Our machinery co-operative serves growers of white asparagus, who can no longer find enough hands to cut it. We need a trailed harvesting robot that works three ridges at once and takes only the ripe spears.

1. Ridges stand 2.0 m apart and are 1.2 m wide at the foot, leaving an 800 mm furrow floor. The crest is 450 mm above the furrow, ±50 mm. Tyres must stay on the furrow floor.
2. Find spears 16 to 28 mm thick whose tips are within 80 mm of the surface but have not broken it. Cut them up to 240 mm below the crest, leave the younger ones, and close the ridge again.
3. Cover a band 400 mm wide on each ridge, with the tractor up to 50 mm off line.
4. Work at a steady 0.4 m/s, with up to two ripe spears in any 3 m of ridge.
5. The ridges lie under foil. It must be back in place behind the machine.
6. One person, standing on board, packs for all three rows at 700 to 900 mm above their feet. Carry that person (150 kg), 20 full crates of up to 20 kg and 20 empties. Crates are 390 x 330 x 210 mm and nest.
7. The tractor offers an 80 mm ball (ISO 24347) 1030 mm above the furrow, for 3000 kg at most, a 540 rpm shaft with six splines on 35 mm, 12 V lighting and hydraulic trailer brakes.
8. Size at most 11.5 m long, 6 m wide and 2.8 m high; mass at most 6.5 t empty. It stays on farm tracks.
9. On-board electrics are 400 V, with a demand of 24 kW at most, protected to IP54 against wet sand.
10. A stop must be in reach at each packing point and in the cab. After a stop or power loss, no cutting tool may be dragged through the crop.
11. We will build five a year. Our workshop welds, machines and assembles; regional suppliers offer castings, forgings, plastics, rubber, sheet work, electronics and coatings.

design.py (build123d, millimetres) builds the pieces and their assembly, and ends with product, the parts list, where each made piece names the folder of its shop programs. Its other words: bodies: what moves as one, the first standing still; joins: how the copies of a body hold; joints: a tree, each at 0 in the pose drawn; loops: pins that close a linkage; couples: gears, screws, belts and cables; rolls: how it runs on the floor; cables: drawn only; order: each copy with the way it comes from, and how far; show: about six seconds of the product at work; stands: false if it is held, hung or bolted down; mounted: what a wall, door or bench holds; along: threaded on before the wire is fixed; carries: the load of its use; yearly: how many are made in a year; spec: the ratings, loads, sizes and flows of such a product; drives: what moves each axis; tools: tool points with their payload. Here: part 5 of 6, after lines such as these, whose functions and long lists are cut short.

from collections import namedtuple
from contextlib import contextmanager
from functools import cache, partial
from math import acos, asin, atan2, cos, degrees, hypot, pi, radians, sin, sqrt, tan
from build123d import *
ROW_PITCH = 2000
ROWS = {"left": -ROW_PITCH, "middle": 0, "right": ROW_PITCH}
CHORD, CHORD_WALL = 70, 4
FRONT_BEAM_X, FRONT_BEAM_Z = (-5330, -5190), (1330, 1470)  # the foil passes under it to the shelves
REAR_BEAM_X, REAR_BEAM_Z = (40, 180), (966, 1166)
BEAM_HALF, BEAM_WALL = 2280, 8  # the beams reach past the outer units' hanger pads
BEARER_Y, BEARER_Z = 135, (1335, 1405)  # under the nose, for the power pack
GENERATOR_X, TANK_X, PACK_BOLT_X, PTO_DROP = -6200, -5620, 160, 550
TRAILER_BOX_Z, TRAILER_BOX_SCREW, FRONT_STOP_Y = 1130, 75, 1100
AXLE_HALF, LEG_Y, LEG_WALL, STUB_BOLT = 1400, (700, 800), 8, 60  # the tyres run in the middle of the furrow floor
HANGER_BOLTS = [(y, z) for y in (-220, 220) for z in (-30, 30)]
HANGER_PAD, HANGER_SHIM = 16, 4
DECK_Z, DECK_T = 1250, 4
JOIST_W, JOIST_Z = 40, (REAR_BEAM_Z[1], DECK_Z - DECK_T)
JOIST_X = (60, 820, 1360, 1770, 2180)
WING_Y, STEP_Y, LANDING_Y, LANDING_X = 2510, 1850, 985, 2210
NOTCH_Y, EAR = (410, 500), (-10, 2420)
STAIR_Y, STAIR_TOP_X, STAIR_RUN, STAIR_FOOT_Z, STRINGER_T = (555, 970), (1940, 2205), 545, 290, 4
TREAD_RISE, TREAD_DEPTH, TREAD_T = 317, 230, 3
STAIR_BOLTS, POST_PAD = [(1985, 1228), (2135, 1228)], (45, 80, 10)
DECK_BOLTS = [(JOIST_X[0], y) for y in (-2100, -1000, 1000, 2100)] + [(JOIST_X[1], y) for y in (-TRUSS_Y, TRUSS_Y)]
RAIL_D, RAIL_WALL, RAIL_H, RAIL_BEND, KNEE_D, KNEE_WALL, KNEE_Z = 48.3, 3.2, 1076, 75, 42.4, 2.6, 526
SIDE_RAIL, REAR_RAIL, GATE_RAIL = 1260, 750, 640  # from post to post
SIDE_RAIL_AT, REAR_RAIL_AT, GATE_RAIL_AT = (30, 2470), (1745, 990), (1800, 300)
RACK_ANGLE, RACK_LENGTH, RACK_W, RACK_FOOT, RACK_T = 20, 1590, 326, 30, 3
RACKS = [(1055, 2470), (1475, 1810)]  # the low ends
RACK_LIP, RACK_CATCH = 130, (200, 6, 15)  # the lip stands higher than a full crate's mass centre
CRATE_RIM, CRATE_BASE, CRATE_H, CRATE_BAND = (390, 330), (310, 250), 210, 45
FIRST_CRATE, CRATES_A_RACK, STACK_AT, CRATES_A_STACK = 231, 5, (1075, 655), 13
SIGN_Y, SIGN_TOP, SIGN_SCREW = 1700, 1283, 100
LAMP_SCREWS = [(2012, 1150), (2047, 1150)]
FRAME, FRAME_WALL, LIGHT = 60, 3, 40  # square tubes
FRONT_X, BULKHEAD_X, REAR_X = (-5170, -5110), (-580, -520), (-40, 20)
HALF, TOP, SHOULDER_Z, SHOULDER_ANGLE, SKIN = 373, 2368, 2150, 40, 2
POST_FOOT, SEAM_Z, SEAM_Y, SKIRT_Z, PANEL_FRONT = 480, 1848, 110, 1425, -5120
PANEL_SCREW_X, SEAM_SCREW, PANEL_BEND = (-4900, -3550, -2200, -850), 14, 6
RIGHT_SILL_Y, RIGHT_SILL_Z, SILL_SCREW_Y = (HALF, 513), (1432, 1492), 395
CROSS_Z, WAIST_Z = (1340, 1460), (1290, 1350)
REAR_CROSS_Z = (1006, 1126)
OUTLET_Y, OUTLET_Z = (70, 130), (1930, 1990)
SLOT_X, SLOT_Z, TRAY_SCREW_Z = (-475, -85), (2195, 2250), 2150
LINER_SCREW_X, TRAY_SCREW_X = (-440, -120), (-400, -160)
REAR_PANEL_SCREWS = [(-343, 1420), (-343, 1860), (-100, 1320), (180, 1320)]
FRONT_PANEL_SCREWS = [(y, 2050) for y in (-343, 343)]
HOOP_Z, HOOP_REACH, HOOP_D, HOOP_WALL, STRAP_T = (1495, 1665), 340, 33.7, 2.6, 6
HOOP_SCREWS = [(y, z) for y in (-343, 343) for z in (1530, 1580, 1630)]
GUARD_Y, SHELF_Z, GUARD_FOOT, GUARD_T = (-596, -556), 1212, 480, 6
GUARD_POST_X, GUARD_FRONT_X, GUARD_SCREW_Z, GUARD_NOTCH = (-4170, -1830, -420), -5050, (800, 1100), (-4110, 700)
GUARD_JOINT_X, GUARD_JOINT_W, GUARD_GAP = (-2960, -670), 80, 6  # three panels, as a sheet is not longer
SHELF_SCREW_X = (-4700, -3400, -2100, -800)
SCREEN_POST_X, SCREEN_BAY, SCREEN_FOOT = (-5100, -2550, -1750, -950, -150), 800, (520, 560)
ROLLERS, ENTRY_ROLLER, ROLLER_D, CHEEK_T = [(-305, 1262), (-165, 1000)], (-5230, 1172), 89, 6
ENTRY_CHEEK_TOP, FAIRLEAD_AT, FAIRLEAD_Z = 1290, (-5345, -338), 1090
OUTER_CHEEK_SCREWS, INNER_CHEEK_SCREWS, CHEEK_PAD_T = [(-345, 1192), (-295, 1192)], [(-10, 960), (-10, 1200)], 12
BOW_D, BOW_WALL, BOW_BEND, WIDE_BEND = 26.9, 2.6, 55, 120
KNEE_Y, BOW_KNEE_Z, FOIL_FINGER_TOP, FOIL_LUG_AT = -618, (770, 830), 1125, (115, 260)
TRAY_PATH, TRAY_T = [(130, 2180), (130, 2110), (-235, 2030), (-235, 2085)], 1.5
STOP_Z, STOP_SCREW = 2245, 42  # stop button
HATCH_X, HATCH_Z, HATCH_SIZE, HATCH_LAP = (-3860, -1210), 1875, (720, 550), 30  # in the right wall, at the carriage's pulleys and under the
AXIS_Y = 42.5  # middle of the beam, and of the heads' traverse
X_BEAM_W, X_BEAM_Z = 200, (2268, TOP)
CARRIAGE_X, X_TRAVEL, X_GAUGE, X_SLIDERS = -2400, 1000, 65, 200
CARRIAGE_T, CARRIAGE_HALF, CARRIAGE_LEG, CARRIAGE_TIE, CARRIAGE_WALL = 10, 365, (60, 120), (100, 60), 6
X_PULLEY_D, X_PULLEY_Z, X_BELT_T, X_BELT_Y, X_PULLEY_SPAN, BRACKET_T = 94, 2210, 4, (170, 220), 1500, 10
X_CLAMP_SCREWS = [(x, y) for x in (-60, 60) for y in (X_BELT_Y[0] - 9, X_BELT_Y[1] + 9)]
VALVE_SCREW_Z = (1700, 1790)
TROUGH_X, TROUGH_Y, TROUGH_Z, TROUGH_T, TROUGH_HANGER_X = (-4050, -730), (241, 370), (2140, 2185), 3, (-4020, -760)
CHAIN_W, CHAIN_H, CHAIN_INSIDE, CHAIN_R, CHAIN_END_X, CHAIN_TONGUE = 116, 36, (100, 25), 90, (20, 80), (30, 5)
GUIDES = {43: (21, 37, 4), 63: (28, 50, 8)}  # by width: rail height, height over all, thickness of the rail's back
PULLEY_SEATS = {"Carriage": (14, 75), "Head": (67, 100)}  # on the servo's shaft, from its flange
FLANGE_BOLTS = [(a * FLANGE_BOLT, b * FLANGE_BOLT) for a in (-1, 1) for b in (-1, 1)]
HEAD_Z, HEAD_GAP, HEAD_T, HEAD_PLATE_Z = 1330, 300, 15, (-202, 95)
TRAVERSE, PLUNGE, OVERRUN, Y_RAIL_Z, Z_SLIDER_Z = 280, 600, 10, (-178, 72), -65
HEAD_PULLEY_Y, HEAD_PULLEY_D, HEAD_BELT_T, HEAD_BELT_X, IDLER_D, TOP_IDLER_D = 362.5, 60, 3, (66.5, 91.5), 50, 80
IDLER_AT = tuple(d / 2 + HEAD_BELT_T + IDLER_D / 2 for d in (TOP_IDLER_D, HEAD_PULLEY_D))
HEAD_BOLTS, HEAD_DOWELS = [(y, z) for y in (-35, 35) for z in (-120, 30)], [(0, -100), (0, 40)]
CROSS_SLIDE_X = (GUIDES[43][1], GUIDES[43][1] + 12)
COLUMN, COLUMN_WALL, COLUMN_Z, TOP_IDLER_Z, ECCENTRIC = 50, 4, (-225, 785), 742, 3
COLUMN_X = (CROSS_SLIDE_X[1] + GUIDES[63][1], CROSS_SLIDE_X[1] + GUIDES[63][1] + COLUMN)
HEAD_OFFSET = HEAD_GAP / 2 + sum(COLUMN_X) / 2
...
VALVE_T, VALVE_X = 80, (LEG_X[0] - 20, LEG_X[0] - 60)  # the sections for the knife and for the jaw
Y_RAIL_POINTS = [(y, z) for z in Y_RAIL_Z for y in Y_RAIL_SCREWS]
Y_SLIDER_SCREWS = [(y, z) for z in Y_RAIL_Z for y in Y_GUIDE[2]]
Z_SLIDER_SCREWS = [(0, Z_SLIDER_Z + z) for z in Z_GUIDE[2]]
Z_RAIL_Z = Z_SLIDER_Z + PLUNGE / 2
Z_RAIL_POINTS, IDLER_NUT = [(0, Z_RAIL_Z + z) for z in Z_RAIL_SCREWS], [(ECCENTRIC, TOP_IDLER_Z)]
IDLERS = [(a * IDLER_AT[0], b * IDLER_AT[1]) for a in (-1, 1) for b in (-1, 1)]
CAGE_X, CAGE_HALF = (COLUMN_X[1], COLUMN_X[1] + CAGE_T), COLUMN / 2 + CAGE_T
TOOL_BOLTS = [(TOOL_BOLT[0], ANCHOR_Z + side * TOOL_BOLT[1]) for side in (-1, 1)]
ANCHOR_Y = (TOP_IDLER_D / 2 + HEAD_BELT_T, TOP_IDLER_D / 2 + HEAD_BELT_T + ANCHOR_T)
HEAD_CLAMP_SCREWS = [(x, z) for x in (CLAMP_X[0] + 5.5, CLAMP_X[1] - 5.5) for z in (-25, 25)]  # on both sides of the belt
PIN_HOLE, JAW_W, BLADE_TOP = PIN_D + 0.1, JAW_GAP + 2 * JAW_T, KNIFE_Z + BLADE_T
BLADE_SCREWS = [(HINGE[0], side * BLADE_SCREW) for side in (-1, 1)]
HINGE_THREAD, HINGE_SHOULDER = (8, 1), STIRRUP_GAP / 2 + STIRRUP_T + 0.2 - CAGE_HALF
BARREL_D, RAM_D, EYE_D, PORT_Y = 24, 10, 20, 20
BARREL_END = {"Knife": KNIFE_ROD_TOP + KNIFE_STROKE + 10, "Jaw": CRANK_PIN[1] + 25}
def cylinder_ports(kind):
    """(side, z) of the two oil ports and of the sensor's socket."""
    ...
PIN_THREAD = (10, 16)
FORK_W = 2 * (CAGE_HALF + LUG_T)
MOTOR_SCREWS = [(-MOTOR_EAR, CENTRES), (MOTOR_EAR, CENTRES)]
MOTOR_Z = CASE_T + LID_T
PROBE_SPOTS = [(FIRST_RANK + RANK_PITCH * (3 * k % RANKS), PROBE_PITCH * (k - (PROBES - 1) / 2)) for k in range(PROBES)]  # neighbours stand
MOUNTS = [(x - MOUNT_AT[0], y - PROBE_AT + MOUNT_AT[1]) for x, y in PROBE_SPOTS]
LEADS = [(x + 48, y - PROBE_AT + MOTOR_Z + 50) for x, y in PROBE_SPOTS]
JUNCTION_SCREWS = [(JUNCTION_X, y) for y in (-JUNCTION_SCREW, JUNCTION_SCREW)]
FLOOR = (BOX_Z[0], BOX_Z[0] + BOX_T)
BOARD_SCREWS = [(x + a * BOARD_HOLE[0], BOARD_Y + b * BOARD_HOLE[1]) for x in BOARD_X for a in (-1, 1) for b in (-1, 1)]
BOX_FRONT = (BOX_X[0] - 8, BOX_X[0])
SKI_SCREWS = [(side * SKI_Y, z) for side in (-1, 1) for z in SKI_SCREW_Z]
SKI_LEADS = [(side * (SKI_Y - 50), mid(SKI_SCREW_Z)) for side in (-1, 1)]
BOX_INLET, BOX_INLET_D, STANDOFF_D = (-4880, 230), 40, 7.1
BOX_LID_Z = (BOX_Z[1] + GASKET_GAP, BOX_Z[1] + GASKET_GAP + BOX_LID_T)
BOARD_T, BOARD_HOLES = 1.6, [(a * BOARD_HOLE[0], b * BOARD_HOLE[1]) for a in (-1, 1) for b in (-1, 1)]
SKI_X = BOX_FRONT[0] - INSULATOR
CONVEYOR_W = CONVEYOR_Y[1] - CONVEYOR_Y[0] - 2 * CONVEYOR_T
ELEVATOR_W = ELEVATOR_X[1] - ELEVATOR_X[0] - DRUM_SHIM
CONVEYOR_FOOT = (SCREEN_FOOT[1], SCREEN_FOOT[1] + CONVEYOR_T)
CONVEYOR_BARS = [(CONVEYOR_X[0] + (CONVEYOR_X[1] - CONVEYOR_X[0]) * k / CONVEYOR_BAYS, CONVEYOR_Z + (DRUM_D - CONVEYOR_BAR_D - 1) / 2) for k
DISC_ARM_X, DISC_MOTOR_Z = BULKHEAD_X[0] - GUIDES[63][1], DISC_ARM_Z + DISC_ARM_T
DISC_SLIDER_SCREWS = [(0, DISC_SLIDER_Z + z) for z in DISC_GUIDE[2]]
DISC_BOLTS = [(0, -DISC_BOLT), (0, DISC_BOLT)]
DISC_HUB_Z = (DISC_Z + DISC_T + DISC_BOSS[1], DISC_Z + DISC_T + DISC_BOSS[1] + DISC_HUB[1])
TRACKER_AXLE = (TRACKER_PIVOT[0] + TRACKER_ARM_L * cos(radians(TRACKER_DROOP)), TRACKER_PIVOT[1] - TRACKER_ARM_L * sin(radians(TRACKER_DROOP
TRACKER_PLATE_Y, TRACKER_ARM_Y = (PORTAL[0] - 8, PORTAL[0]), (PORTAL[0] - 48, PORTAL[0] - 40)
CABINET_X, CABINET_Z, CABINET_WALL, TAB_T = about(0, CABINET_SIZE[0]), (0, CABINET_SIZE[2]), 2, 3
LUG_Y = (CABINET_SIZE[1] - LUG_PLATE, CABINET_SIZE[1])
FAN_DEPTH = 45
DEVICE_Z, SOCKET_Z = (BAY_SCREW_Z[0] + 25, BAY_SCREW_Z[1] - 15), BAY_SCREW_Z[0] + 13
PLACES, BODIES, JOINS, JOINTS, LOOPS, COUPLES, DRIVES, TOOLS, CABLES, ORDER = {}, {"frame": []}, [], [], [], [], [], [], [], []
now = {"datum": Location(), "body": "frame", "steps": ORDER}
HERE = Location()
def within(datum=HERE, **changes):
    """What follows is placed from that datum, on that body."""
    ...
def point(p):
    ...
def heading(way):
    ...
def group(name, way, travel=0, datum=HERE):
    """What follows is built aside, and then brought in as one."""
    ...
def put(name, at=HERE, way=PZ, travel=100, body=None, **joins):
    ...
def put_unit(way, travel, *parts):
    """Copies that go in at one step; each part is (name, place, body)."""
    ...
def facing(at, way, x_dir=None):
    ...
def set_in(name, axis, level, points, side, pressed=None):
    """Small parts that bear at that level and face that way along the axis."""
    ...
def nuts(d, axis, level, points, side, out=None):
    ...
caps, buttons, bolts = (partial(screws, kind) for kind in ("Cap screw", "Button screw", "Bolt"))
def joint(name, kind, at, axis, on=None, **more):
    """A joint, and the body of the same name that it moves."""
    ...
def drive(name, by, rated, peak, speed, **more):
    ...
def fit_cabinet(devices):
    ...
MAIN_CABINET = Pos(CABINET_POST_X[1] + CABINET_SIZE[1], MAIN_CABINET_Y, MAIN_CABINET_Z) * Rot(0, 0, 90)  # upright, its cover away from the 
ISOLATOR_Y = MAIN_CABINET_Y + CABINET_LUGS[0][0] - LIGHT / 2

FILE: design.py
def build_power_pack():
    with within(Pos(GENERATOR_X, 0, BEARER_Z[0])):
        stub = facing((PTO_X, 0, -PTO_DROP), -PX, PZ)
        joint("power take-off", "hinge", (PTO_X + 50, 0, -PTO_DROP), PX)
        put_unit(-PZ, 300, ("Generator",), ("Generator shaft", stub, "power take-off"))
        caps(12, 25, "z", CHORD_WALL, PACK_FEET, 1, PZ * CHORD)
        put("Pump", Pos(PUMP_AT[0], 0, PUMP_AT[1]), -PZ, 150)
        caps(10, 35, "x", PUMP_AT[0] + 14, [(y, PUMP_AT[1]) for y in (-PUMP_SCREW, PUMP_SCREW)], 1)
        with within(stub):
            put_unit(PZ, 100, ("Drive shaft", HERE, "power take-off"), ("Shaft guard",))
            for at in GUARD_FLANGE_SCREWS:
                caps(8, 20, "z", GUARD_FLANGE[1], [at], 1)
    with within(Pos(TANK_X, 0, BEARER_Z[0])):
        put("Oil tank", HERE, -PZ, 300)
        caps(12, 25, "z", CHORD_WALL, PACK_FEET, 1, PZ * CHORD)
    caps(8, 10, "x", FRONT_BEAM_X[0], [MAIN_EARTH_AT], -1)  # earth
    with within(MAIN_CABINET):
        put("Cabinet", HERE, -PY, 100)
        caps(8, 16, "y", LUG_Y[0], CABINET_LUGS, -1)
        fit_cabinet(["Contactor unit", "Safety relay", "Controller"])
    put("Isolator", Pos(mid(CABINET_POST_X), ISOLATOR_Y, ISOLATOR_Z), -PY, 30)
    caps(6, 10, "y", ISOLATOR_Y - TAB_T, ISOLATOR_SCREWS, -1)
    put_unit(PZ, 30, *[("Stop button", Pos(mid(FRONT_BEAM_X), side * FRONT_STOP_Y, FRONT_BEAM_Z[1]) * Rot(90, 0, 0)) for side in (-1, 1)])
    caps(5, 12, "z", FRONT_BEAM_Z[1] + TAB_T, FRONT_STOP_SCREWS, 1)


def build_row_frame():
    beam = put("Carriage beam")
    portals = []
    for xs, way in ((FRONT_X, -PX), (BULKHEAD_X, PX)):
        at = Pos(mid(xs), 0, 0)
        head = put("Portal head", at, way, weld=[beam])
        rafter = put("Rafter", at * laid(*RAFTER, PZ + SLOPE), way, weld=[head])
        left, right = put("Left post", at, way, weld=[rafter]), put("Right post", at, way, weld=[head])
        portals.append((left, right, head, put("Cross tube", at * Pos(0, 0, mid(CROSS_Z)), way, weld=[left, right])))
    lefts, rights, heads, crosses = zip(*portals)
    put("Hanger pad", Pos(FRONT_X[0], 0, mid(CROSS_Z)), -PX, weld=crosses[:1])
    put("Seam rail", HERE, -PY, weld=lefts)
    left_sill = put("Left sill", HERE, -PY, weld=lefts)
    put("Finger strip", HERE, -PZ, 30, weld=[left_sill])
    low_rail = put("Outlet rail", Pos(0, mid(LEFT_Y), mid(OUTLET_Z)), PX, weld=lefts[1:])
    top_rail = put("Outlet rail", Pos(0, mid(OUTLET_Y), mid(HEAD_TUBE_Z)), PX, weld=heads[1:])
    rear_left = put("Rear left post", HERE, PX, weld=[low_rail])
    sill = put("Outlet sill", HERE, PX, weld=[rear_left])
    post = put("Outlet post", HERE, PX, weld=[sill, top_rail])
    head = put("Rear head", HERE, PX, weld=[post])
    rear_right = put("Rear right post", HERE, PX, weld=[head])
    waist = put("Rear waist", HERE, PX, weld=[rear_left, rear_right])
    rear_cross = put("Cross tube", Pos(mid(REAR_X), 0, mid(REAR_CROSS_Z)) * Rot(0, 0, 180), PX, weld=[rear_left, rear_right])
    put("Hanger pad", Pos(REAR_X[1] + HANGER_PAD, 0, mid(REAR_CROSS_Z)), PX, weld=[rear_cross])
    put("Front elevator mast", HERE, PX, weld=[heads[1], crosses[1]])
    put("Rear elevator mast", HERE, -PX, weld=[head, waist, rear_cross])
    put("Disc post", HERE, -PZ, weld=crosses[1:])
    right_sill = put("Right sill", HERE, PY, weld=[*rights, rear_right])
    screen_posts = [put(name, Pos(x, 0, 0), -PZ, weld=[right_sill]) for name, xs in (("Screen post", SCREEN_POST_X), ("Cabinet bearer", BEARER_X)) for x in xs]
    put("Screen foot rail", HERE, -PZ, weld=screen_posts)
    stays = [put("Guard stay", Pos(mid(xs), 0, mid(GUARD_RAIL_Z)), -PY, weld=[left]) for xs, left in zip((FRONT_X, BULKHEAD_X), lefts)]
    rail = put("Guard rail", HERE, -PY, weld=stays)
    for y, to in zip(ENTRY_CHEEK_Y, (rail, lefts[0])):
        put("Entry cheek", Pos(0, y, 0), -PX, weld=[to])
    for z in (FAIRLEAD_Z - CHEEK_T, FAIRLEAD_Z + ROLLER_L):
        put("Fairlead bracket", Pos(0, 0, z), -PX, weld=lefts[:1])
    guard_posts = [put(name, Pos(x, 0, 0), -PZ, weld=[rail]) for name, xs in (("Guard post", (GUARD_FRONT_X, *GUARD_POST_X)), ("Guard joint post", GUARD_JOINT_X)) for x in xs]
    put("Guard notch rail", HERE, -PY, weld=guard_posts[:2])
    foot = put("Guard foot rail", HERE, -PZ, weld=guard_posts[1:])
    put("Guard end", HERE, PX, 40, weld=[foot])
    skid = put("Guard skid", HERE, -PZ, 40, weld=[foot])
    lifter_at = Pos(GUARD_FRONT_X - LIGHT / 2, mid(GUARD_Y), 0)
    lifter = put("Foil lifter", lifter_at, -PY, 250, weld=guard_posts[:1])
    put("Lifter shoe", lifter_at * Pos(LIFTER_PATH[-1][0] + BOW_D / 2, 0, 0), PX, 30, weld=[lifter])
    knee = put("Bow knee", HERE, -PY, weld=[rear_left])
    put("Foil finger", HERE, -PY, 30, weld=[knee])
    put("Foil bow", Pos(mid(REAR_X), 0, 0), PX, 60, weld=[knee, rear_right])
    put("Lift bridge", HERE, PZ, weld=[left_sill, right_sill])
    put("Shift lug", HERE, -PZ, weld=[right_sill])
    for side in (-1, 1):
        put("Rod anchor", Pos(0, side * mid(CHEEK_Y), 0), PX, weld=crosses[:1])
    for name, side in (("Motor bracket", -1), ("Idler bracket", 1)):
        put(name, Pos(CARRIAGE_X + side * X_PULLEY_SPAN, 0, X_PULLEY_Z), PY, 40, weld=[beam])
    hangers = [put("Trough hanger", Pos(x, 0, 0), PY, 40, weld=[beam]) for x in TROUGH_HANGER_X]
    put("Chain trough", HERE, PZ, 250, weld=hangers)
    for end, at, mouth, way in ((lifter, lifter_at, LIFTER_PATH[-1], PY), (skid, HERE, SKID_PATH[-1], PY), (skid, HERE, SKID_PATH[0], -PX)):
        put("Tube plug", at * facing(mouth, way), way, 20, press=[end])


def fit_servo(kind, name, wall, travel):
    """A servo with its pulley on a wall that lies from z = 0 to wall; gives case, shaft and pulley."""
    joint(name, "hinge", (0, 0, 0), PZ)
    case, shaft = put_unit(-PZ, travel, (f"{kind} servo",), (f"{kind} servo shaft", HERE, name))
    caps(8, wall + 15, "z", wall, FLANGE_BOLTS, 1)
    with within(body=name):
        pulley = put(f"{kind} pulley", HERE, PZ, 80)
        caps(8, 20, "z", PULLEY_SEATS[kind][1] + PULLEY_WEB, [(0, 0)], 1)
    return case, shaft, pulley


def fit_pin(name, at, length):
    put(name, facing(spot("y", length / 2, *at), PY), PY, length + 20)
    nuts(PIN_THREAD[0], "y", -length / 2, [at], -1)


def build_tool(name):
    """Cage, knife, jaw and their cylinders; gives the cage, and the bodies of the two barrels."""
    barrels = {kind: joint(f"{name} {kind.lower()} barrel", "hinge", spot("y", 0, *at), PY) for kind, at in FORK_PINS.items()}
    knife = joint(f"{name} knife", "slide", (KNIFE_PIN[0], 0, BARREL_END["Knife"]), PZ, barrels["Knife"], range=[0, KNIFE_STROKE])
    rake = joint(f"{name} rake", "slide", (CRANK_PIN[0], 0, BARREL_END["Jaw"]), -PZ, barrels["Jaw"], range=[0, JAW_STROKE])
    blade, jaw = joint(f"{name} blade", "hinge", spot("y", 0, *HINGE), PY), joint(f"{name} jaw", "hinge", spot("y", 0, *PIVOT), PY)
    for ram, crank, at in ((knife, blade, KNIFE_PIN), (rake, jaw, CRANK_PIN)):
        LOOPS.append({"between": [ram, crank], "at": point(spot("y", 0, *at)), "axis": heading(PY)})
    cage = put("Cage")
    boss = put("Pivot boss", Pos(spot("y", 0, *PIVOT)), PY, 70, weld=[cage])
    for side in (-1, 1):
        put("Cylinder lug", Pos(0, side * (CAGE_HALF + LUG_T / 2), 0), PY * side, 20, weld=[cage])
        set_in("Pivot bush", "y", side * CAGE_HALF, [PIVOT], side, boss)
    with within(body=jaw):
        with group(jaw, -PX, 150):
            bar = put("Jaw bar", Pos(spot("y", 0, *JAW_BAR_AT)))
            for k in (-1, 0, 1):
                put("Jaw tine", Pos(0, k * TINE_PITCH, 0), PY, JAW_GAP, weld=[bar])
            for side in (-1, 1):
                put("Jaw cheek", Pos(0, side * (JAW_GAP + JAW_T) / 2, 0), PY * side, 20, weld=[bar])
        fit_pin("Pivot pin", PIVOT, JAW_W)
    with within(body=blade), group(blade, -PZ, 60):
        seat = put("Blade seat")
        lugs = [put("Knife lug", Pos(0, side * (KNIFE_ROD_D + 0.4 + KNIFE_LUG_T) / 2, 0), -PZ, 20, weld=[seat]) for side in (-1, 1)]
        for side in (-1, 1):
            set_in("Lug bush", "y", side * (STIRRUP_GAP / 2 + STIRRUP_T), [HINGE], side, seat)
        put("Blade", Pos(HINGE[0] + BLADE_X[0], 0, BLADE_TOP) * Rot(180, 0, 0), -PZ, 20)
        buttons(5, 8, "z", KNIFE_Z, BLADE_SCREWS, -1)
    for side in (-1, 1):
        set_in("Hinge pin", "y", side * (CAGE_HALF + HINGE_SHOULDER), [HINGE], side)
    with group(knife, PX, 80), within(body=knife):
        cylinder = put_unit(PX, 60, ("Knife cylinder", HERE, barrels["Knife"]), ("Knife ram",))
        set_in("Rod bush", "y", KNIFE_ROD_D / 2, [KNIFE_PIN], 1, put("Knife rod", HERE, -PZ, 30))
    with within(body=blade):
        put(dowel(KNIFE_PIN_D, 20), facing(spot("y", -10, *KNIFE_PIN), PY), PY, 30, press=lugs)
    drive(knife, cylinder, 800, 1000, 330)  # it cuts as it runs out, at 40 bar with relief at 50: 880 N at the edge
    cylinder = put_unit(PX, 60, ("Jaw cylinder", HERE, barrels["Jaw"]), ("Jaw ram", HERE, rake))
    with within(body=jaw):
        fit_pin("Crank pin", CRANK_PIN, JAW_W)
    for at in FORK_PINS.values():
        fit_pin("Fork pin", at, FORK_W)  # fast in the lugs; the cylinder's bushed foot turns on it
    drive(rake, cylinder, 300, 400, 230)  # 15 bar, relief at 20
    return cage, barrels


def build_head(name):
    """Two servos on the head plate work one belt, laid in a T: turning together they traverse, turning apart they plunge."""
    # A knife goes down within 232 of the row's middle, which takes in all 23 probes; further right, over the conveyor, the controller bars the plunge.
    traverse = joint(f"{name} traverse", "slide", (CROSS_SLIDE_X[0], 0, 0), PY, range=[-TRAVERSE, TRAVERSE])
    plunge = joint(f"{name} plunge", "slide", (COLUMN_X[0], 0, Z_SLIDER_Z), -PZ, traverse, range=[0, PLUNGE])
    plate = put("Head plate")
    set_in(dowel(8, 20), "x", -1, HEAD_DOWELS, -1, plate)
    for z in Y_RAIL_Z:
        at = facing((0, 0, z), PX, PY)
        put_unit(PX, 40, ("Traverse rail", at), ("Traverse slider", at, traverse))
    buttons(8, 16, "x", GUIDES[43][2], Y_RAIL_POINTS, 1)
    with within(body=traverse):
        put("Cross slide", HERE, PX, 40)
        buttons(8, 25, "x", CROSS_SLIDE_X[1], Y_SLIDER_SCREWS, 1)
        put_unit(PX, 100, *[("Slide idler", facing(p, PX)) for p in spots("x", CROSS_SLIDE_X[1], IDLERS)])
    with group(f"{name} column", PX, 150), within(body=plunge):
        put("Column")
        put_unit(-PX, 50, ("Plunge rail", facing((COLUMN_X[0], 0, Z_RAIL_Z), -PX, PZ)), ("Plunge slider", facing((COLUMN_X[0], 0, Z_SLIDER_Z), -PX, PZ), traverse))
        caps(8, 12, "x", COLUMN_X[0] + COLUMN_WALL, Z_RAIL_POINTS, 1, PX * COLUMN)
        put("Column idler", facing((COLUMN_X[0], 0, TOP_IDLER_Z), -PX, PY), -PX, 70)
        nuts(8, "x", COLUMN_X[0] + COLUMN_WALL, IDLER_NUT, 1)
        with group(f"{name} tool", PX, 70):
            cage, barrels = build_tool(name)
        for turn in (0, 180):
            with within(Pos(0, 0, ANCHOR_Z) * Rot(turn, 0, 0)):
                put("Anchor spacer", HERE, PY, 30)
                with group(f"{name} anchor {turn}", PY, 30):
                    put("Belt anchor")
                    put("Head clamp", HERE, -PY, 20)
                    caps(5, 16, "y", ANCHOR_Y[1], HEAD_CLAMP_SCREWS, 1)
        for side, at in zip((-1, 1), TOOL_BOLTS):
            caps(8, 100, "y", side * ANCHOR_Y[1], [at], side)
    with within(body=traverse):
        caps(8, 25, "x", CROSS_SLIDE_X[0], Z_SLIDER_SCREWS, -1, -PX * 50)
    radius, pulleys = (HEAD_PULLEY_D + HEAD_BELT_T) / 2, []
    for side, axis, other in ((-1, traverse, plunge), (1, plunge, traverse)):
        pulley = f"{axis} pulley"
        with within(facing((-HEAD_T, side * HEAD_PULLEY_Y, 0), PX, PZ * side)):
            case, shaft, _ = fit_servo("Head", pulley, HEAD_T, 100)
        COUPLES.append({"follows": pulley, "drive": axis, "ratio": round(degrees(1 / radius), 3), "cable": True})
        drive(axis, (case, shaft), 870, 2000, 3000, brake=True, **{"with": other})  # 2 x 4.8 N m x 3 x 0.95 on a radius of 31.5
        pulleys.append(pulley)
    TOOLS.append({"on": cage, "at": point((mid(COLUMN_X), 0, KNIFE_Z)), "payload_kg": 1.3})  # a spear and a cage full of sand
    wire_head(traverse, plunge, barrels, pulleys)


HEADS = {"front": Pos(-HEAD_OFFSET, AXIS_Y, HEAD_Z), "rear": Pos(HEAD_OFFSET, AXIS_Y, HEAD_Z) * Rot(0, 0, 180)}


def build_carriage(row):
    name = f"{row} carriage"
    with within(Pos(CARRIAGE_X, 0, 0)):
        joint(name, "slide", (0, AXIS_Y, CARRIAGE_TOP), PX, range=[-X_TRAVEL, X_TRAVEL])
        for side in (-1, 1):
            at = facing((0, AXIS_Y + side * X_GAUGE, X_BEAM_Z[0]), -PZ, PX)
            put_unit(-PZ, 60, ("Carriage rail", at), *[("Carriage slider", at * Pos(x, 0, 0), name) for x in (-X_SLIDERS, X_SLIDERS)])
    buttons(8, 16, "z", X_BEAM_Z[0] - GUIDES[63][2], X_RAIL_POINTS, -1)
    with within(Pos(CARRIAGE_X, 0, 0), body=name):
        with group(f"{name} portal", -PZ, 1900):
            plate = put("Carriage plate")
            tie = put("Carriage tie", HERE, -PZ, weld=[plate])
            for at in HEADS.values():
                put("Carriage leg", at, -PZ, weld=[plate, tie])
        caps(8, 25, "z", CARRIAGE_Z[0], SLIDER_SCREWS, -1)
        for which, at in HEADS.items():
            with group(f"{row} {which} head", [(10 if which == "front" else -10, 0, 0), (0, 0, -1700)], datum=at):
                build_head(f"{row} {which}")
            with within(at):
                caps(8, 20, "x", LEG_X[1] - CARRIAGE_WALL, HEAD_BOLTS, -1, -PX * 60)
                put("Knife valve", HERE, -PX, 60)
                caps(6, 90, "x", LEG_X[0] - VALVE_T, [(0, z - HEAD_Z) for z in VALVE_SCREW_Z], -1)
    driver, idler = f"{name} pulley", f"{name} idler"
    with within(facing((CARRIAGE_X - X_PULLEY_SPAN, BRACKET_Y[0], X_PULLEY_Z), PY, -PZ)):
        case, shaft, pulley = fit_servo("Carriage", driver, BRACKET_T, 90)
    with within(facing((CARRIAGE_X + X_PULLEY_SPAN, BRACKET_Y[0], X_PULLEY_Z), PY, PX)):
        joint(idler, "hinge", (0, 0, mid(X_BELT_SPAN)), PZ)
        _, wheel = put_unit(PZ, 60, ("Idler axle",), ("Idler pulley", HERE, idler))
        bolts(12, 30, "z", 0, [(0, 0)], -1)
    with within(Pos(CARRIAGE_X, 0, 0), body=name):
        put("Carriage clamp", HERE, PZ, 160)
    belt = put("Carriage belt", Pos(CARRIAGE_X, 0, X_PULLEY_Z), "wound")
    put("Chain end", Pos(CARRIAGE_X, 0, CHAIN_FLOOR), PZ, 240)
    buttons(5, 10, "z", CHAIN_FLOOR + CHAIN_TONGUE[1], TROUGH_SCREWS, 1)
    with within(Pos(CARRIAGE_X, 0, 0), body=name):
        put("Chain arm", HERE, PZ)
        caps(8, 120, "z", CHAIN_ARM_Z[1], X_CLAMP_SCREWS, 1)
        put("Chain end", Pos(0, 0, CHAIN_ARM_Z[1]), PZ)
        buttons(5, 16, "z", CHAIN_ARM_Z[1] + CHAIN_TONGUE[1], CHAIN_SCREWS, 1)
    COUPLES.append({"follows": driver, "drive": name, "ratio": round(degrees(2 / (X_PULLEY_D + 1.5)), 3), "cable": True})
    COUPLES.append({"follows": idler, "drive": driver, "between": [wheel, pulley], "belt": belt})
    drive(name, (case, shaft), 540, 1500, 2000, brake=True)  # 5.5 N m x 5 x 0.95 on a radius of 48


def build_probe(name):
    """One gear case with its probe, ready to hang under the box."""
    joint(name, "hinge", (0, 0, mid((SEAT_Z, POCKET_Z))), -PZ, range=[0, PROBE_SWING])
    rotor = joint(f"{name} rotor", "hinge", (0, CENTRES, MOTOR_Z), -PZ)
    case = put("Gear case")
    put("Pivot bearing", HERE, PZ, 30, press=[case])
    wheel = put("Probe wheel", HERE, PZ, 50, name)
    put("Gear lid", HERE, PZ, 10)
    motor, pinion = put_unit(PZ, 20, ("Probe motor",), ("Probe pinion", Pos(0, CENTRES, 0), rotor))
    caps(4, 16, "z", MOTOR_Z + 4, MOTOR_SCREWS, 1)
    with within(body=name):
        put("Probe holder", HERE, -PZ, 20)
        set_in(dowel(*CROSS_PIN), "y", -CROSS_PIN[1] / 2, [(0, PROBE_AT)], 1, wheel)
        put("Probe", facing((PROBE_OFFSET, PROBE_STUB, PROBE_AT), -PY), -PY, 50)
        nuts(PROBE_D, "y", HOLDER_Y[1], [(PROBE_OFFSET, PROBE_AT)], 1)
    COUPLES.append({"follows": rotor, "drive": name, "ratio": -WHEEL_TEETH / PINION_TEETH, "between": [pinion, wheel]})
    drive(name, (motor, pinion), 11.3, 14, 540)  # 0.25 N m x 10 x 5 x 0.9; moist sand at 100 kPa asks 9.1, and at 155 kPa or on a stone it yields


def fit_link(name, fixed, moving, stud, start, end, way, box):
    """A rod or actuator from a ball stud on the frame to one on the box; the studs point along way."""
    start, end = Vector(start), Vector(end)
    at, last = Plane(start, x_dir=way, z_dir=end - start).location, name
    joint(name, "ball", start, (end - start).normalized(), range=[-24, 24])
    parts = [(fixed, at, name), (stud, facing(start, way)), (stud, facing(end, way), box)]
    if moving:
        last = f"{name} ram"
        parts.append((moving, at, last))
    copies = put_unit(-way, 45, *parts)
    axis, size = "x" if way.X else "y", RAM_STUD if moving else ROD_STUD
    for p, body, toward in ((start, now["body"], PX), (end, box, -PX)):
        seat = p + way * (size.reach + size.plate)
        with within(body=body):
            nuts(size.d, axis, seat.X if way.X else seat.Y, [(seat.Y if way.X else seat.X, seat.Z)], way.X + way.Y, None if moving else toward * 150 + PZ * 100)
    return last, copies

def build_probe_box(row):
    box = f"{row} probe box"
    with group(box, -PZ, 700), within(body=box):
        tray = put("Box tray")
        wall = put("Box front", HERE, -PX, weld=[tray])
        mast = put("Box mast", HERE, PX, weld=[tray])
        beam = put("Mast tube", HERE, PX, weld=[mast])
        for side, y in zip((-1, 1), BOX_Y):
            put("Mast tube cap", Pos(0, y + side * BOX_T / 2, 0), PY * side, 20, weld=[beam, mast])
            put("Mast rib", Pos(0, side * mid(CHEEK_Y), 0), PX, weld=[beam, mast])
            put("Mast cheek", Pos(0, side * mid(CHEEK_Y), 0), -PX, weld=[mast])
        put("Box ledge", HERE, [(-40, 0, 0), (0, 0, 30)], weld=[mast, tray])
        for standoff in put_unit(-PZ, 20, *[("Standoff", Pos(p)) for p in spots("z", FLOOR[0], BOARD_SCREWS)]):
            JOINS.append([standoff, tray, "press"])
        set_in("Lead grommet", "z", FLOOR[1], LEADS, 1, tray)
        set_in("Lead grommet", "x", BOX_FRONT[0], SKI_LEADS, -1, wall)
        for k, (x, y) in enumerate(PROBE_SPOTS, 1):
            with group(f"{row} probe {k}", -PZ, 110, facing((x, y - PROBE_AT, PROBE_Z), PY, -PX)):
                build_probe(f"{row} probe {k}")
            caps(6, 16, "z", FLOOR[1], [MOUNTS[k - 1]], 1)
        put("Junction block", Pos(JUNCTION_X, 0, FLOOR[1]), PZ, 120)
        caps(5, 16, "z", FLOOR[1] + 4, JUNCTION_SCREWS, 1)
        nuts(5, "z", FLOOR[0], JUNCTION_SCREWS, -1)
        set_in("Sonar", "z", FLOOR[1], SONAR_AT, 1)
        put_unit(PZ, 120, *[("Probe board", Pos(x, BOARD_Y, FLOOR[0] + STANDOFF)) for x in BOARD_X])
        caps(4, 8, "z", FLOOR[0] + STANDOFF + BOARD_T, BOARD_SCREWS, 1)
        set_in("Insulator", "x", BOX_FRONT[0], SKI_SCREWS, -1)
        for side in (-1, 1):
            with group(f"{row} ski {side}", -PX, 300, Pos(0, side * SKI_Y, 0)):
                ski = put("Ski")
                put("Ski blade", HERE, -PZ, 20, weld=[ski])
        caps(8, 20, "x", SKI_X - SKI_T, SKI_SCREWS, -1)
        put("Box gasket", HERE, [(0, 0, 10), (-900, 0, 0)])
        lid = put("Box lid", HERE, [(0, 0, 10), (-900, 0, 0)])
        set_in("Box grommet", "z", BOX_LID_Z[1], [BOX_INLET], 1, lid)
        buttons(5, 16, "z", BOX_LID_Z[1], BOX_LID_SCREWS, 1)
        nuts(5, "z", BOX_Z[1] - BOX_T, BOX_LID_SCREWS, -1)
    close = lambda body, at, way: LOOPS.append({"between": [body, box], "at": point(at), "axis": heading(way), "type": "ball"})
    for k, (y, z, way) in enumerate(((-ROD_Y, ROD_Z[0], PY), (ROD_Y, ROD_Z[0], -PY), (CHEEK_Y[0] - ROD_STUD.reach, ROD_Z[1], PY)), 1):
        start, end = (ROD_X[0], y, z + ROD_RISE), (ROD_X[1], y, z)
        link, _ = fit_link(f"{row} rod {k}", "Tie rod", None, "Rod stud", start, end, way, box)
        if k == 1:
            joint(box, "ball", end, PX, link, range=[-24, 24])
        else:
            close(link, end, PX)
    # Each ram runs its whole stroke by itself; the controller cuts the shift short when the box is fully down or rolled far.
    front, rear = MAST_X[0] - RAM_STUD.reach, MAST_X[1] + RAM_STUD.reach
    actuators = [(f"{row} lift {k}", "Lift", (front, y, LIFT_Z[1]), (front, y, LIFT_Z[0]), PX, LIFT_RANGE, 2500) for k, y in ((1, -LIFT_Y), (2, LIFT_Y))]
    actuators.append((f"{row} shift", "Shift", *spots("x", rear, SHIFT_ENDS), -PX, (-SHIFT_RANGE, SHIFT_RANGE), 1500))
    for name, kind, start, end, way, stroke, force in actuators:
        along = (Vector(end) - Vector(start)).normalized()
        ram, copies = fit_link(name, f"{kind} actuator", f"{kind} ram", f"{kind} stud", start, end, way, box)
        joint(ram, "slide", Vector(start) + along * 350, along, name, range=list(stroke))
        close(ram, end, along)
        drive(ram, (copies[0], copies[3]), force, 1.2 * force, 30, brake=True)


def fit_belt_run(kind, row, ends, width, wall, way, torques, speed, shim=0):
    """Two drums between walls, and the belt on them; ends are the places of the idle and the driven drum."""
    idler, driver = f"{row} {kind.lower()} idler", f"{row} {kind.lower()}"
    shells = []
    for at, body, fixed, shell in zip(ends, (idler, driver), ("axle", "motor"), ("roller", "drum")):
        parts = put_unit(way, 150, (f"{kind} {fixed}", at), (f"{kind} {shell}", at, body))
        if shim:
            put("Drum shim", at, way, 40)
        with within(at):
            joint(body, "hinge", (0, 0, width / 2), PZ)
            for level, side in ((-wall - shim, -1), (width + wall, 1)):
                caps(8, 20 if shim else 16, "z", level, [(0, 0)], side, PZ * (side * LIGHT))
        shells.append(parts[1])
    COUPLES.append({"follows": idler, "drive": driver, "between": shells, "belt": put(f"{kind} belt", HERE, "wound")})
    drive(driver, parts, *torques, speed)


def build_disc(row):
    arm = joint(f"{row} disc float", "slide", (DISC_ARM_X, 0, DISC_SLIDER_Z), PZ, range=[0, DISC_FLOAT], holds_by="load")  # the crest carries it
    disc = joint(f"{row} disc", "hinge", (DISC_X, 0, DISC_MOTOR_Z), PZ, arm)
    put_unit(-PX, 60, ("Disc rail", facing((BULKHEAD_X[0], 0, DISC_RAIL_Z), -PX, PZ)), ("Disc slider", facing((BULKHEAD_X[0], 0, DISC_SLIDER_Z), -PX, PZ), arm))
    caps(8, 16, "x", BULKHEAD_X[0] + BEAM_WALL, DISC_RAIL_POINTS, 1, PX * FRAME)
    with within(body=arm):
        put("Disc arm", HERE, -PX)
        caps(8, 25, "x", DISC_ARM_X - DISC_ARM_T, DISC_SLIDER_SCREWS, -1)
        with within(Pos(DISC_X, 0, 0)):
            motor = put_unit(PZ, 100, ("Disc motor",), ("Disc motor shaft", HERE, disc))
            caps(10, 25, "z", DISC_MOTOR_Z + 14, DISC_BOLTS, 1)
            with within(body=disc):
                with group(disc, -PZ, 80):
                    plate = put("Repair disc", Pos(0, 0, DISC_Z))
                    boss = put("Disc boss", Pos(0, 0, DISC_Z + DISC_T), PZ, 50, weld=[plate])
                    put("Disc hub", Pos(0, 0, DISC_HUB_Z[0]), PZ, 50, weld=[boss])
                put("Disc washer", Pos(0, 0, DISC_HUB_Z[0]), -PZ, 30)
                buttons(8, 20, "z", DISC_HUB_Z[0] - DISC_WASHER[1], [(0, 0)], -1)
    drive(disc, motor, 65, 100, 720)  # 60 bar, relief at 100


def fit_tracker(row):
    arm = joint(f"{row} tracker arm", "hinge", spot("y", TRACKER_ARM_Y[1], *TRACKER_PIVOT), -PY, range=[0, TRACKER_SWING], holds_by="load")  # the crest carries it, from 100 under its height to 100 over
    wheel_at = spot("y", TRACKER_ARM_Y[0] - 6, *TRACKER_AXLE)
    wheel = joint(f"{row} tracker", "hinge", wheel_at - PY * 20, -PY, arm)
    put_unit(-PY, 60, ("Tracker pivot",), ("Tracker arm", HERE, arm), ("Tracker wheel", facing(wheel_at, -PY), wheel))
    caps(8, 16, "y", TRACKER_PLATE_Y[0], TRACKER_SCREWS, -1, (PX + PY) * -200)


def close_row(row):
    """Panels, shelf, guards and foil guides."""
    with group(f"{row} roof", PY + PZ, 200):
        set_in("Clinch nut", "y", HALF, HATCH_SCREWS, -1, put("Hood roof"))
    put_unit(PY, 30, *[("Hatch", Pos(x, RIGHT_SKIN[1], HATCH_Z)) for x in HATCH_X])
    buttons(6, 10, "y", RIGHT_SKIN[1] + SKIN, HATCH_SCREWS, 1)
    buttons(6, 12, "z", ROOF_SKIN[1], [(x, ROOF_SCREW_Y) for x in PANEL_SCREW_X], 1)
    buttons(6, 12, "z", RIGHT_SILL_Z[1] + SKIN, [(x, SILL_SCREW_Y) for x in (*PANEL_SCREW_X, mid(OUTLET_X))], 1)
    put("Hood door", HERE, PZ - PY, 200)
    buttons(6, 12, "z", ROOF_SKIN[1], [(x, DOOR_SCREW_Y) for x in PANEL_SCREW_X], 1)
    put_unit(-PY, 100, ("Side panel",), ("End panel",), ("End strip",))
    buttons(6, 12, "y", LEFT_SKIN[0], SIDE_PANEL_SCREWS + END_PANEL_SCREWS + [(x, SEAM_Z + SEAM_SCREW) for x in PANEL_SCREW_X], -1)
    panel = put("Front panel", HERE, -PX)
    set_in("Inlet grommet", "x", FRONT_SKIN[0], [INLET], -1, panel)
    buttons(6, 12, "x", FRONT_SKIN[0], FRONT_PANEL_SCREWS, -1)
    put_unit(-PY, 100, ("Side guard",), ("Middle guard",), ("Rear guard",))
    set_in("Panel screw", "y", GUARD_SKIN[0], GUARD_SCREWS, -1)
    screen, *_ = put_unit(PY, 100, ("Front screen",), *[("Right screen", Pos(x, 0, 0)) for x in SCREEN_BAYS])
    set_in("Inlet grommet", "y", SCREEN_SKIN[1], [GLAND_AT], 1, screen)
    buttons(6, 12, "y", SCREEN_SKIN[1], SCREEN_SCREWS, 1)
    put("Foil shelf", HERE, [(0, -10, 0), (0, -100, 100)])
    buttons(6, 12, "z", SHELF_Z + SKIN, [(x, mid(GUARD_Y)) for x in SHELF_SCREW_X], 1)
    with group(f"{row} foil rollers", [(0, -10, 0), (450, 0, 0)]):
        cheek = put("Inner roller cheek")
        put("Foil chute", Plane(spot("y", 0, *ROLLERS[0]), x_dir=ROLLER_LINE, z_dir=ROLLER_LINE.cross(PY)).location, -PY, 30, weld=[cheek])
        put_unit(-PY, 30, *[("Foil roller", Pos(x, OUTER_CHEEK_Y[1], z)) for x, z in ROLLERS])
        buttons(8, 20, "y", INNER_CHEEK_Y[1], ROLLERS, 1)
    caps(6, 16, "y", INNER_CHEEK_Y[0], INNER_CHEEK_SCREWS, -1)
    put("Outer roller cheek", HERE, -PY, 30)
    put("Cheek pad", HERE, -PY, 30)
    caps(6, 25, "y", OUTER_CHEEK_Y[0] - CHEEK_PAD_T, OUTER_CHEEK_SCREWS, -1)
    buttons(8, 20, "y", OUTER_CHEEK_Y[0], ROLLERS, -1)
    put("Foil roller", Pos(ENTRY_ROLLER[0], ENTRY_CHEEK_Y[0] + CHEEK_T, ENTRY_ROLLER[1]), -PX)
    for level, side in ((ENTRY_CHEEK_Y[0], -1), (ENTRY_CHEEK_Y[1] + CHEEK_T, 1)):
        buttons(8, 20, "y", level, [ENTRY_ROLLER], side)
    put("Foil roller", Pos(*FAIRLEAD_AT, FAIRLEAD_Z) * Rot(90, 0, 0), -PX)
    for level, side in ((FAIRLEAD_Z - CHEEK_T, -1), (FAIRLEAD_Z + ROLLER_L + CHEEK_T, 1)):
        buttons(8, 20, "z", level, [FAIRLEAD_AT], side)


ROW_CABINET = Pos(CABINET_AT[0], SCREEN_SKIN[1] + CABINET_SIZE[1], CABINET_AT[1]) * Rot(0, 0, 180)  # its cover faces the furrow on the right, well below the truss
FORWARD, REARWARD = 1, -1  # its ends


def build_row(row):
    build_row_frame()
    with group(f"{row} foil beam", PX, 100):
        beam = put("Foil beam")
        for side in (-1, 1):
            put("Foil beam cap", Pos(0, side * (HALF + 1.5), 0), PY * side, 20, weld=[beam])
            put("Foil beam lug", Pos(FOIL_LUG_AT[0], side * FOIL_LUG_AT[1], 0), PZ, 20, weld=[beam])
    caps(6, 12, "x", REAR_X[1] - FRAME_WALL, FOIL_BEAM_SCREWS, -1, -PX * FRAME)
    set_in("Lead grommet", "x", REAR_SKIN[1], [STOP_LEAD], 1, put("Rear panel", HERE, -PX, 200))
    buttons(6, 12, "x", REAR_SKIN[0], REAR_PANEL_SCREWS, -1)
    with group(f"{row} outlet", -PZ, 450):
        liner = put("Outlet liner")
        put("Outlet cheek", HERE, -PX, 20, weld=[liner])
    buttons(6, 12, "y", INNER_Y[0] + SKIN, [(x, LINER_SCREW_Z[0]) for x in LINER_SCREW_X], 1)
    buttons(6, 12, "y", BACK_WALL[1], [(x, LINER_SCREW_Z[1]) for x in LINER_SCREW_X], 1)
    with group(f"{row} tray", -PY, 300):
        tray = put("Spear tray")
        for x, way in ((TRAY_X[0] - TRAY_T, -PX), (TRAY_X[1], PX)):
            put("Tray end", Pos(x, 0, 0), way, 20, weld=[tray])
    buttons(6, 16, "y", OUTLET_Y[1] - TRAY_T, [(x, TRAY_SCREW_Z) for x in TRAY_SCREW_X], -1)
    put("Spear comb", HERE, PY, 30)
    nuts(6, "y", BACK_WALL[1] + COMB_T, [(x, TRAY_SCREW_Z) for x in TRAY_SCREW_X], 1)
    fit_belt_run("Elevator", row, [facing((ELEVATOR_X[0] + DRUM_SHIM, ELEVATOR_Y, z), PX) for z in ELEVATOR_Z], ELEVATOR_W, FRAME_WALL, PY, (3, 3), 480, DRUM_SHIM)
    build_carriage(row)
    with group(f"{row} conveyor", [(-CONVEYOR_PULL, 0, 0), (0, -200, 0), (0, 0, -400)]):
        bed = put("Conveyor bed")
        put("Conveyor wall", HERE, -PY, 20, weld=[put("Conveyor bar", Pos(x, mid(CONVEYOR_Y), z), -PY, 20, weld=[bed]) for x, z in CONVEYOR_BARS])
        fit_belt_run("Conveyor", row, [facing((x, CONVEYOR_Y[0] + CONVEYOR_T, CONVEYOR_Z), PY) for x in CONVEYOR_X], CONVEYOR_W, CONVEYOR_T, -PZ, (4.5, 9), 720)
    set_in("Panel screw", "z", CONVEYOR_FOOT[1], CONVEYOR_SCREWS, 1)
    build_disc(row)
    fit_tracker(row)
    build_probe_box(row)
    close_row(row)
    caps(6, 10, "y", RIGHT_SILL_Y[1], [EARTH_AT], 1)  # earth
    with within(ROW_CABINET):
        put("Cabinet", HERE, -PY, 100)
        caps(8, 16, "y", LUG_Y[0], CABINET_LUGS, -1)
        fit_cabinet(["Power supply", "Controller", "Servo drive", "Servo drive", "Servo drive"])
    wire_row(row)


def hang_row(row, y):
    """The outer units slide in from the side; the middle one is lifted into the truss."""
    with group(f"{row} unit", PY * (y / ROW_PITCH) if y else -PZ, 1200 if y else 2000, Pos(0, y, 0)):
        build_row(row)
    with within(Pos(0, y, 0)):
        put("Hanger shim", Pos(FRONT_X[0] - HANGER_PAD, 0, mid(CROSS_Z)), -PZ, 170)
        put("Hanger shim", Pos(REAR_BEAM_X[0], 0, mid(REAR_CROSS_Z)), PZ, 170)
        caps(16, 30, "x", FRONT_BEAM_X[1] - BEAM_WALL, [(u, mid(FRONT_BEAM_Z) + v) for u, v in HANGER_BOLTS], -1, -PX * 140)
        caps(16, 30, "x", REAR_BEAM_X[0] + BEAM_WALL, [(u, mid(REAR_BEAM_Z) + v) for u, v in HANGER_BOLTS], 1, PX * 140)
        put("Stop button", Pos(REAR_X[1], mid(OUTLET_Y), STOP_Z) * Rot(0, 0, -90), PX, 30)
        caps(5, 10, "x", REAR_X[1] + TAB_T, OUTLET_STOP_SCREWS, 1)
        strap_x = FRONT_SKIN[0] - STRAP_T
        with group(f"{row} foil hoops", [(-5, 0, 160), (-200, 0, 0), (0, -900, 0)], datum=Pos(strap_x, 0, 0)):
            left = put("Hoop strap", Pos(0, mid(LEFT_Y), 0))
            hoops = [put("Foil hoop", Pos(0, 0, z), -PX, 20, weld=[left]) for z in HOOP_Z]
            put("Hoop strap", Pos(0, mid(RIGHT_Y), 0), PX, 20, weld=hoops)
        caps(6, 16, "x", strap_x, HOOP_SCREWS, -1, PY * 50)


def both_sides(at):
    """A place on the left, and its twin on the right."""
    return [Pos(at[0], -at[1], DECK_Z), Pos(at[0], at[1], DECK_Z) * Rot(0, 0, 180)]


def build_deck():
    level, beds = Pos(0, 0, mid(JOIST_Z)), []
    with group("deck", [(0, 0, 5), (900, 0, 0)]):
        front = put("Front deck plate")
        rear = put("Rear deck plate", HERE, PX, weld=[front])
        under = lambda name, at, *to: put(name, level * at, -PZ, 100, weld=to)
        wings = [under("Wing joist", Pos(JOIST_X[0], 0, 0) * Rot(0, 0, turn), front) for turn in (180, 0)]
        centre = under("Centre joist", Pos(JOIST_X[0], 0, 0), front)
        second, third = (under("Long joist", Pos(x, 0, 0), front) for x in JOIST_X[1:3])
        fourth, fifth = under("Rear joist", Pos(JOIST_X[3], 0, 0), rear), under("Landing joist", Pos(JOIST_X[4], 0, 0), rear)
        tie = lambda name, bay, y, *to: under(f"{name} tie", Pos(JOIST_X[bay] + JOIST_W / 2, y, 0) * Rot(0, 0, -90), *to)
        for side, wing in zip((-1, 1), wings):
            tie("Long deck", 0, side * (NOTCH_Y[0] - JOIST_W / 2), centre, second)
            for y in (NOTCH_Y[1] + JOIST_W / 2, AXLE_HALF - JOIST_W, WING_Y - JOIST_W / 2):
                tie("Long deck", 0, side * y, wing, second)
            for y in (AXLE_HALF - JOIST_W, WING_Y - JOIST_W / 2):
                edge = tie("Middle deck", 1, side * y, second, third)
            for y in (*STAIR_TIE_Y, AXLE_HALF - JOIST_W, STEP_Y - JOIST_W / 2):
                tie("Short deck", 2, side * y, third, fourth)
            head = under("Stair head", Pos(JOIST_X[4], 0, 0) * Rot(0, 0, 90 - 90 * side), rear)
            for y, end in zip(STAIR_TIE_Y, (fifth, head)):
                tie("Left stair" if side < 0 else "Right stair", 3, side * y, fourth, end)
            for x, y, end in ((JOIST_X[0], WING_Y, wing), (JOIST_X[1], WING_Y, second), (JOIST_X[2], WING_Y, third), (JOIST_X[3], STEP_Y, fourth)):
                put("Joist cap", level * Pos(x, side * (y + 1.5), 0), PY * side, 20, weld=[end])
            pad = lambda x, y, turn, *to: put("Post pad", Pos(x, side * y, JOIST_Z[1]) * Rot(0, 0, turn), -PZ, 100, weld=to)
            pad(JOIST_X[0] - JOIST_W / 2, SIDE_RAIL_AT[1] - 5, 180, front, wing)
            pad(SIDE_RAIL_AT[0] + SIDE_RAIL, WING_Y - JOIST_W, -90 * side, front, edge)
            for y in (REAR_RAIL_AT[1] + 20, REAR_RAIL_AT[1] + REAR_RAIL):
                pad(JOIST_X[3] - JOIST_W / 2, y, 180, rear, fourth)
            pad(JOIST_X[3] + JOIST_W / 2, GATE_RAIL_AT[1], 0, rear, fourth)
        for rack, plate in zip(RACKS, (front, rear)):
            for at in both_sides(rack):
                bed = put("Rack bed", at, weld=[plate])
                for side in (-1, 1):
                    x = side * (RACK_W + RACK_T) / 2
                    put("Rack side", at * Pos(x, 0, 0), weld=[bed, front if (at * Pos(x, 0, 0)).position.X < JOIST_X[2] else rear])
                put("Rack catch", at * RACK_BED * Pos(0, crate_side(CRATES_A_RACK - 1, RACK_CATCH[2]) - 0.5, 0), weld=[bed])
                beds.append((at, bed))
        for side in (-1, 1):
            for name, (x, y), span, turn, plate in (("Side", SIDE_RAIL_AT, SIDE_RAIL, 0, front), ("Rear", REAR_RAIL_AT, REAR_RAIL, 90, rear), ("Landing", GATE_RAIL_AT, GATE_RAIL, 90, rear)):
                at = Pos(x, side * y, DECK_Z) * Rot(0, 0, side * turn)
                for post in (0, span):
                    put("Post collar", at * Pos(post, 0, 0), PZ, 20, weld=[plate])
                with group(f"{name.lower()} rail {side}", PZ, 100, at):
                    rail = put(f"{name} handrail")
                    put(f"{name} knee rail", Pos(0, 0, KNEE_Z), -PZ, KNEE_Z + 40, weld=[rail])
                JOINS.append([rail, plate, "weld"])
    for at in DECK_BOLTS:
        aside = (PX * 200, PZ * 1300) if at in DECK_BOLTS_FRONT else ()  # past the stop button overhead
        caps(8, 12, "z", JOIST_Z[0] + FRAME_WALL, [at], 1, PZ * 90, *aside)
    for side in (-1, 1):
        y = side * mid(STAIR_Y)
        with group(f"stair {side}", -PZ, 100, Pos(0, y, 0)):
            half, slope = (STAIR_Y[1] - STAIR_Y[0] - STRINGER_T) / 2, STAIR_RUN / (DECK_SPAN[0] - STAIR_FOOT_Z + 30)
            outer = put("Stringer", Pos(0, side * half, 0))
            treads = [put("Tread", Pos(TOP_TREAD_X + slope * TREAD_RISE * k, 0, DECK_SPAN[0] - TREAD_RISE * k), PY * -side, 30, weld=[outer]) for k in (1, 2, 3)]
            lamp = Pos(LAMP_SCREWS[0][0] - LAMP_HOLES[0][0], side * (half + STRINGER_T / 2), LAMP_SCREWS[0][1] - LAMP_HOLES[0][1])
            put("Stringer", Pos(0, -side * half, 0), PY * -side, 30, weld=treads)
            put_unit(PY * side, 30, *[(name, lamp * Rot(90 - 90 * side, 0, 0)) for name in ("Rear lamp", "Lamp lens")])
            caps(6, 16, "y", side * (half - STRINGER_T / 2), LAMP_SCREWS, -side)
        for tie_y, out in zip(STAIR_TIE_Y, (-PZ * 200, None)):  # the inner nuts come up between the stringers
            wall = tie_y + JOIST_W / 2
            caps(10, 20, "y", side * (wall - FRAME_WALL), STAIR_BOLTS, -side, PY * (-side * JOIST_W))
            nuts(10, "y", side * (wall + STRINGER_T), STAIR_BOLTS, side, out)
        face_x = JOIST_X[3] + JOIST_W / 2
        put("Warning board", Pos(face_x, side * SIGN_Y, 0), PX, 30)
        buttons(6, 12, "x", face_x + 2, [(side * SIGN_Y + dy, mid(JOIST_Z)) for dy in (-SIGN_SCREW, SIGN_SCREW)], 1)
    for at, bed in beds:
        with within(at * RACK_BED):
            for k in range(CRATES_A_RACK):
                put("Crate", Pos(0, FIRST_CRATE + k * CRATE_RIM[1], 0), (PY + PZ).normalized(), 250, rests=[bed])
    for at in both_sides(STACK_AT):
        below = front
        for k in range(CRATES_A_STACK):
            below = put("Crate", at * Pos(0, 0, k * CRATE_BAND), PZ, 250, rests=[below])


# ======== Cables, hoses and the heads' belts ========

BEND = 3.5  # in diameters
LANE, LOOP_X = 18, CARRIAGE_X + 650  # where the energy chain turns, with the carriage in mid travel; the cable clips are left off
CHAIN_Z = (CHAIN_FLOOR + CHAIN_H / 2, CHAIN_ARM_Z[1] + CHAIN_H / 2)
FEED_X, FEED_Z = FRONT_BEAM_X[0] - 30, FRONT_BEAM_Z[1] - 45
HOSE_D, POWER_D, SERVO_D, BUS_D, LEAD_D = 14, 14, 11, 8, 6
CHAIN_HOSE_D, CHAIN_PITCH = 12, 14  # thermoplastic hose DN 6, which bends to a radius of 50; seven lines lie side by side in the chain, with dividers between
ORANGE, GREEN = "#e8741c plastic", "#7fb020 plastic"


def course(start, axes, *levels):
    """Corners from start, or on from a list of corners: each move goes along its axis to its level."""
    corners = [Vector(p) for p in (start if isinstance(start, list) else [start])]
    for axis, level in zip(axes, levels):
        corners.append(Vector(*[level if axis == name else v for name, v in zip("xyz", corners[-1])]))
    return corners


def seen(datum, corners):
    return [(datum * Pos(p)).position for p in corners]


def cable(d, *runs, finish="black rubber"):
    """Each run is a body and the corners that the cable passes on it; between two runs it hangs free."""
    through = []
    for body, corners in runs:
        corners = [Vector(p) for p in corners]
        legs = [(a, b, (b - a).normalized()) for a, b in zip(corners, corners[1:]) if (b - a).length > 1e-3]
        reach = [0, *[BEND * d * tan(radians(one[2].get_angle(two[2])) / 2) for one, two in zip(legs, legs[1:])], 0]
        for k, (a, b, way) in enumerate(legs):
            room = (b - a).length - reach[k] - reach[k + 1] > 1
            marks = [a + way * reach[k]] * (room or k == 0) + [b - way * reach[k + 1]] * (room or k == len(legs) - 1)
            through += [[body, point(p), heading(way)] for p in marks]
    CABLES.append({"d": d, "finish": finish, "through": through})


def plug(bay, socket, lane):
    return BAYS[bay] + 14 * (lane - 1.5), SOCKET_Y[socket], SOCKET_Z


def leaving(cabinet, bay, socket, lane, side):
    """From a plug under a device out through one end of its cabinet."""
    return seen(cabinet, course(plug(bay, socket, lane), "zx", ENTRY_Z[0] + 20 * (lane + 1), side * (CABINET_SIZE[0] / 2 + 20)))


def jumper(cabinet, d, bay, to, socket):
    """A short lead from one device to another."""
    start, end = (3, 0) if d < 10 else (0, 3)
    cable(d, ("frame", seen(cabinet, course(plug(bay, socket, start), "zxz", ENTRY_Z[1] + 20 - 15 * (to % 2), plug(to, socket, end)[0], SOCKET_Z))))


def fan_lead(cabinet, bay):
    cable(3, ("frame", seen(cabinet, course(plug(bay, 0, 1), "zxy", FAN_AT[1] + 59, FAN_AT[0], FAN_DEPTH))))


def roof_lane(k):
    return BRACKET_Y[1] + 12 + LANE * k, TOP - 9


def overhead(corners, k, to):
    """Up to one of the lanes under the roof, and rearward along it."""
    return [*corners, Vector(corners[-1].X, *roof_lane(k)), Vector(to, *roof_lane(k))]


LINES_FRONT = CARRIAGE_X - 400  # no line lies further forward at the height of the carriage's servo


def trailing(row, d, k, fixed, carried, **more):
    """Along the trough, through the energy chain, and down between beam and belt to the carriage."""
    y, (low, high), gap = mid(TROUGH_Y) + CHAIN_PITCH * (k - 3), CHAIN_Z, mid((X_BEAM_Y[1], X_BELT_Y[0]))
    down = course((LOOP_X, y, high), "xyzx", CARRIAGE_X - 170 - LANE * k, gap, CARRIAGE_Z[0] - 20 - 12 * (k % 4), max(carried[0].X, LINES_FRONT))
    cable(d, ("frame", [*fixed, Vector(fixed[-1].X, y, low), Vector(LOOP_X, y, low)]), (f"{row} carriage", [*down, *carried]), **more)


def feed_level(row):
    return FEED_Z - 22 * list(ROWS).index(row)

def feed(row, k, source):
    """From the power pack or the main cabinet along the front beam, and in through the row's front panel."""
    r = 30 if k < 6 else 0
    y, z = INLET[0] + r * cos(k * pi / 3), INLET[1] + r * sin(k * pi / 3)
    return course(seen(Pos(0, -ROWS[row], 0), source), "zyzx", feed_level(row), y, z, FRONT_X[1] - 30)


def from_main(bay, socket, lane, x):
    corners = leaving(MAIN_CABINET, bay, socket, lane, -1)
    return course(corners, "yx", corners[-1].Y - 50 - LANE * socket, x)


def wire_head(traverse, plunge, barrels, pulleys):
    x, r, up, fixed, halves = mid(HEAD_BELT_X), (HEAD_PULLEY_D + HEAD_BELT_T) / 2, (TOP_IDLER_D + HEAD_BELT_T) / 2, now["body"], []
    for side, pulley in zip((-1, 1), pulleys):
        half = [(plunge, up, ANCHOR_Z - 35, 0, 1), (traverse, up, -IDLER_AT[1], 0, 1), (traverse, IDLER_AT[0], -r, 1, 0), (fixed, HEAD_PULLEY_Y, -r, 1, 0), (pulley, HEAD_PULLEY_Y + r, 0, 0, 1),
                (fixed, HEAD_PULLEY_Y, r, -1, 0), (traverse, IDLER_AT[0], r, -1, 0), (traverse, up, IDLER_AT[1], 0, 1), (plunge, up, TOP_IDLER_Z, 0, 1)]
        halves.append([(body, Vector(x, side * y, z), Vector(0, side * u, v)) for body, y, z, u, v in half])
    marks = [*halves[0], (plunge, Vector(x, 0, TOP_IDLER_Z + up), PY), *[(body, p, -way) for body, p, way in halves[1][::-1]]]
    CABLES.append({"d": HEAD_BELT_T, "finish": "black rubber", "through": [[body, point(p), heading(way)] for body, p, way in marks]})  # the belt, AT5 x 25 with flexible steel cord, drawn as a line
    for n, (kind, body) in enumerate(barrels.items()):
        axis = FORK_PINS[kind][0]
        for (d, y, out), (side, z) in zip(((8, 12, 48), (8, -12, 48), (4, 0, 40)), cylinder_ports(kind)):  # two hoses and the sensor's lead
            top = course((VALVE_X[n], y, VALVE_SCREW_Z[1] + 15 - HEAD_Z), "zyz", 560, 80 if y > 0 else -94 - y, COLUMN_Z[1] + 56 + 14 * n)
            column = course((COLUMN_X[1] + 85 - 12 * n, y, COLUMN_Z[1] - 160), "zxz", COLUMN_Z[1] - 100 - 12 * n, COLUMN_X[1] + 10 + 12 * n, CAGE_TOP + 150)
            beside = course((axis + 17, side * out, CAGE_TOP + 10), "z", z)
            cable(d, (fixed, course(top, "xz", HEAD_OFFSET - 24 + 12 * n, 400)), (plunge, column), (body, [*beside, (axis, side * PORT_Y, z)]))
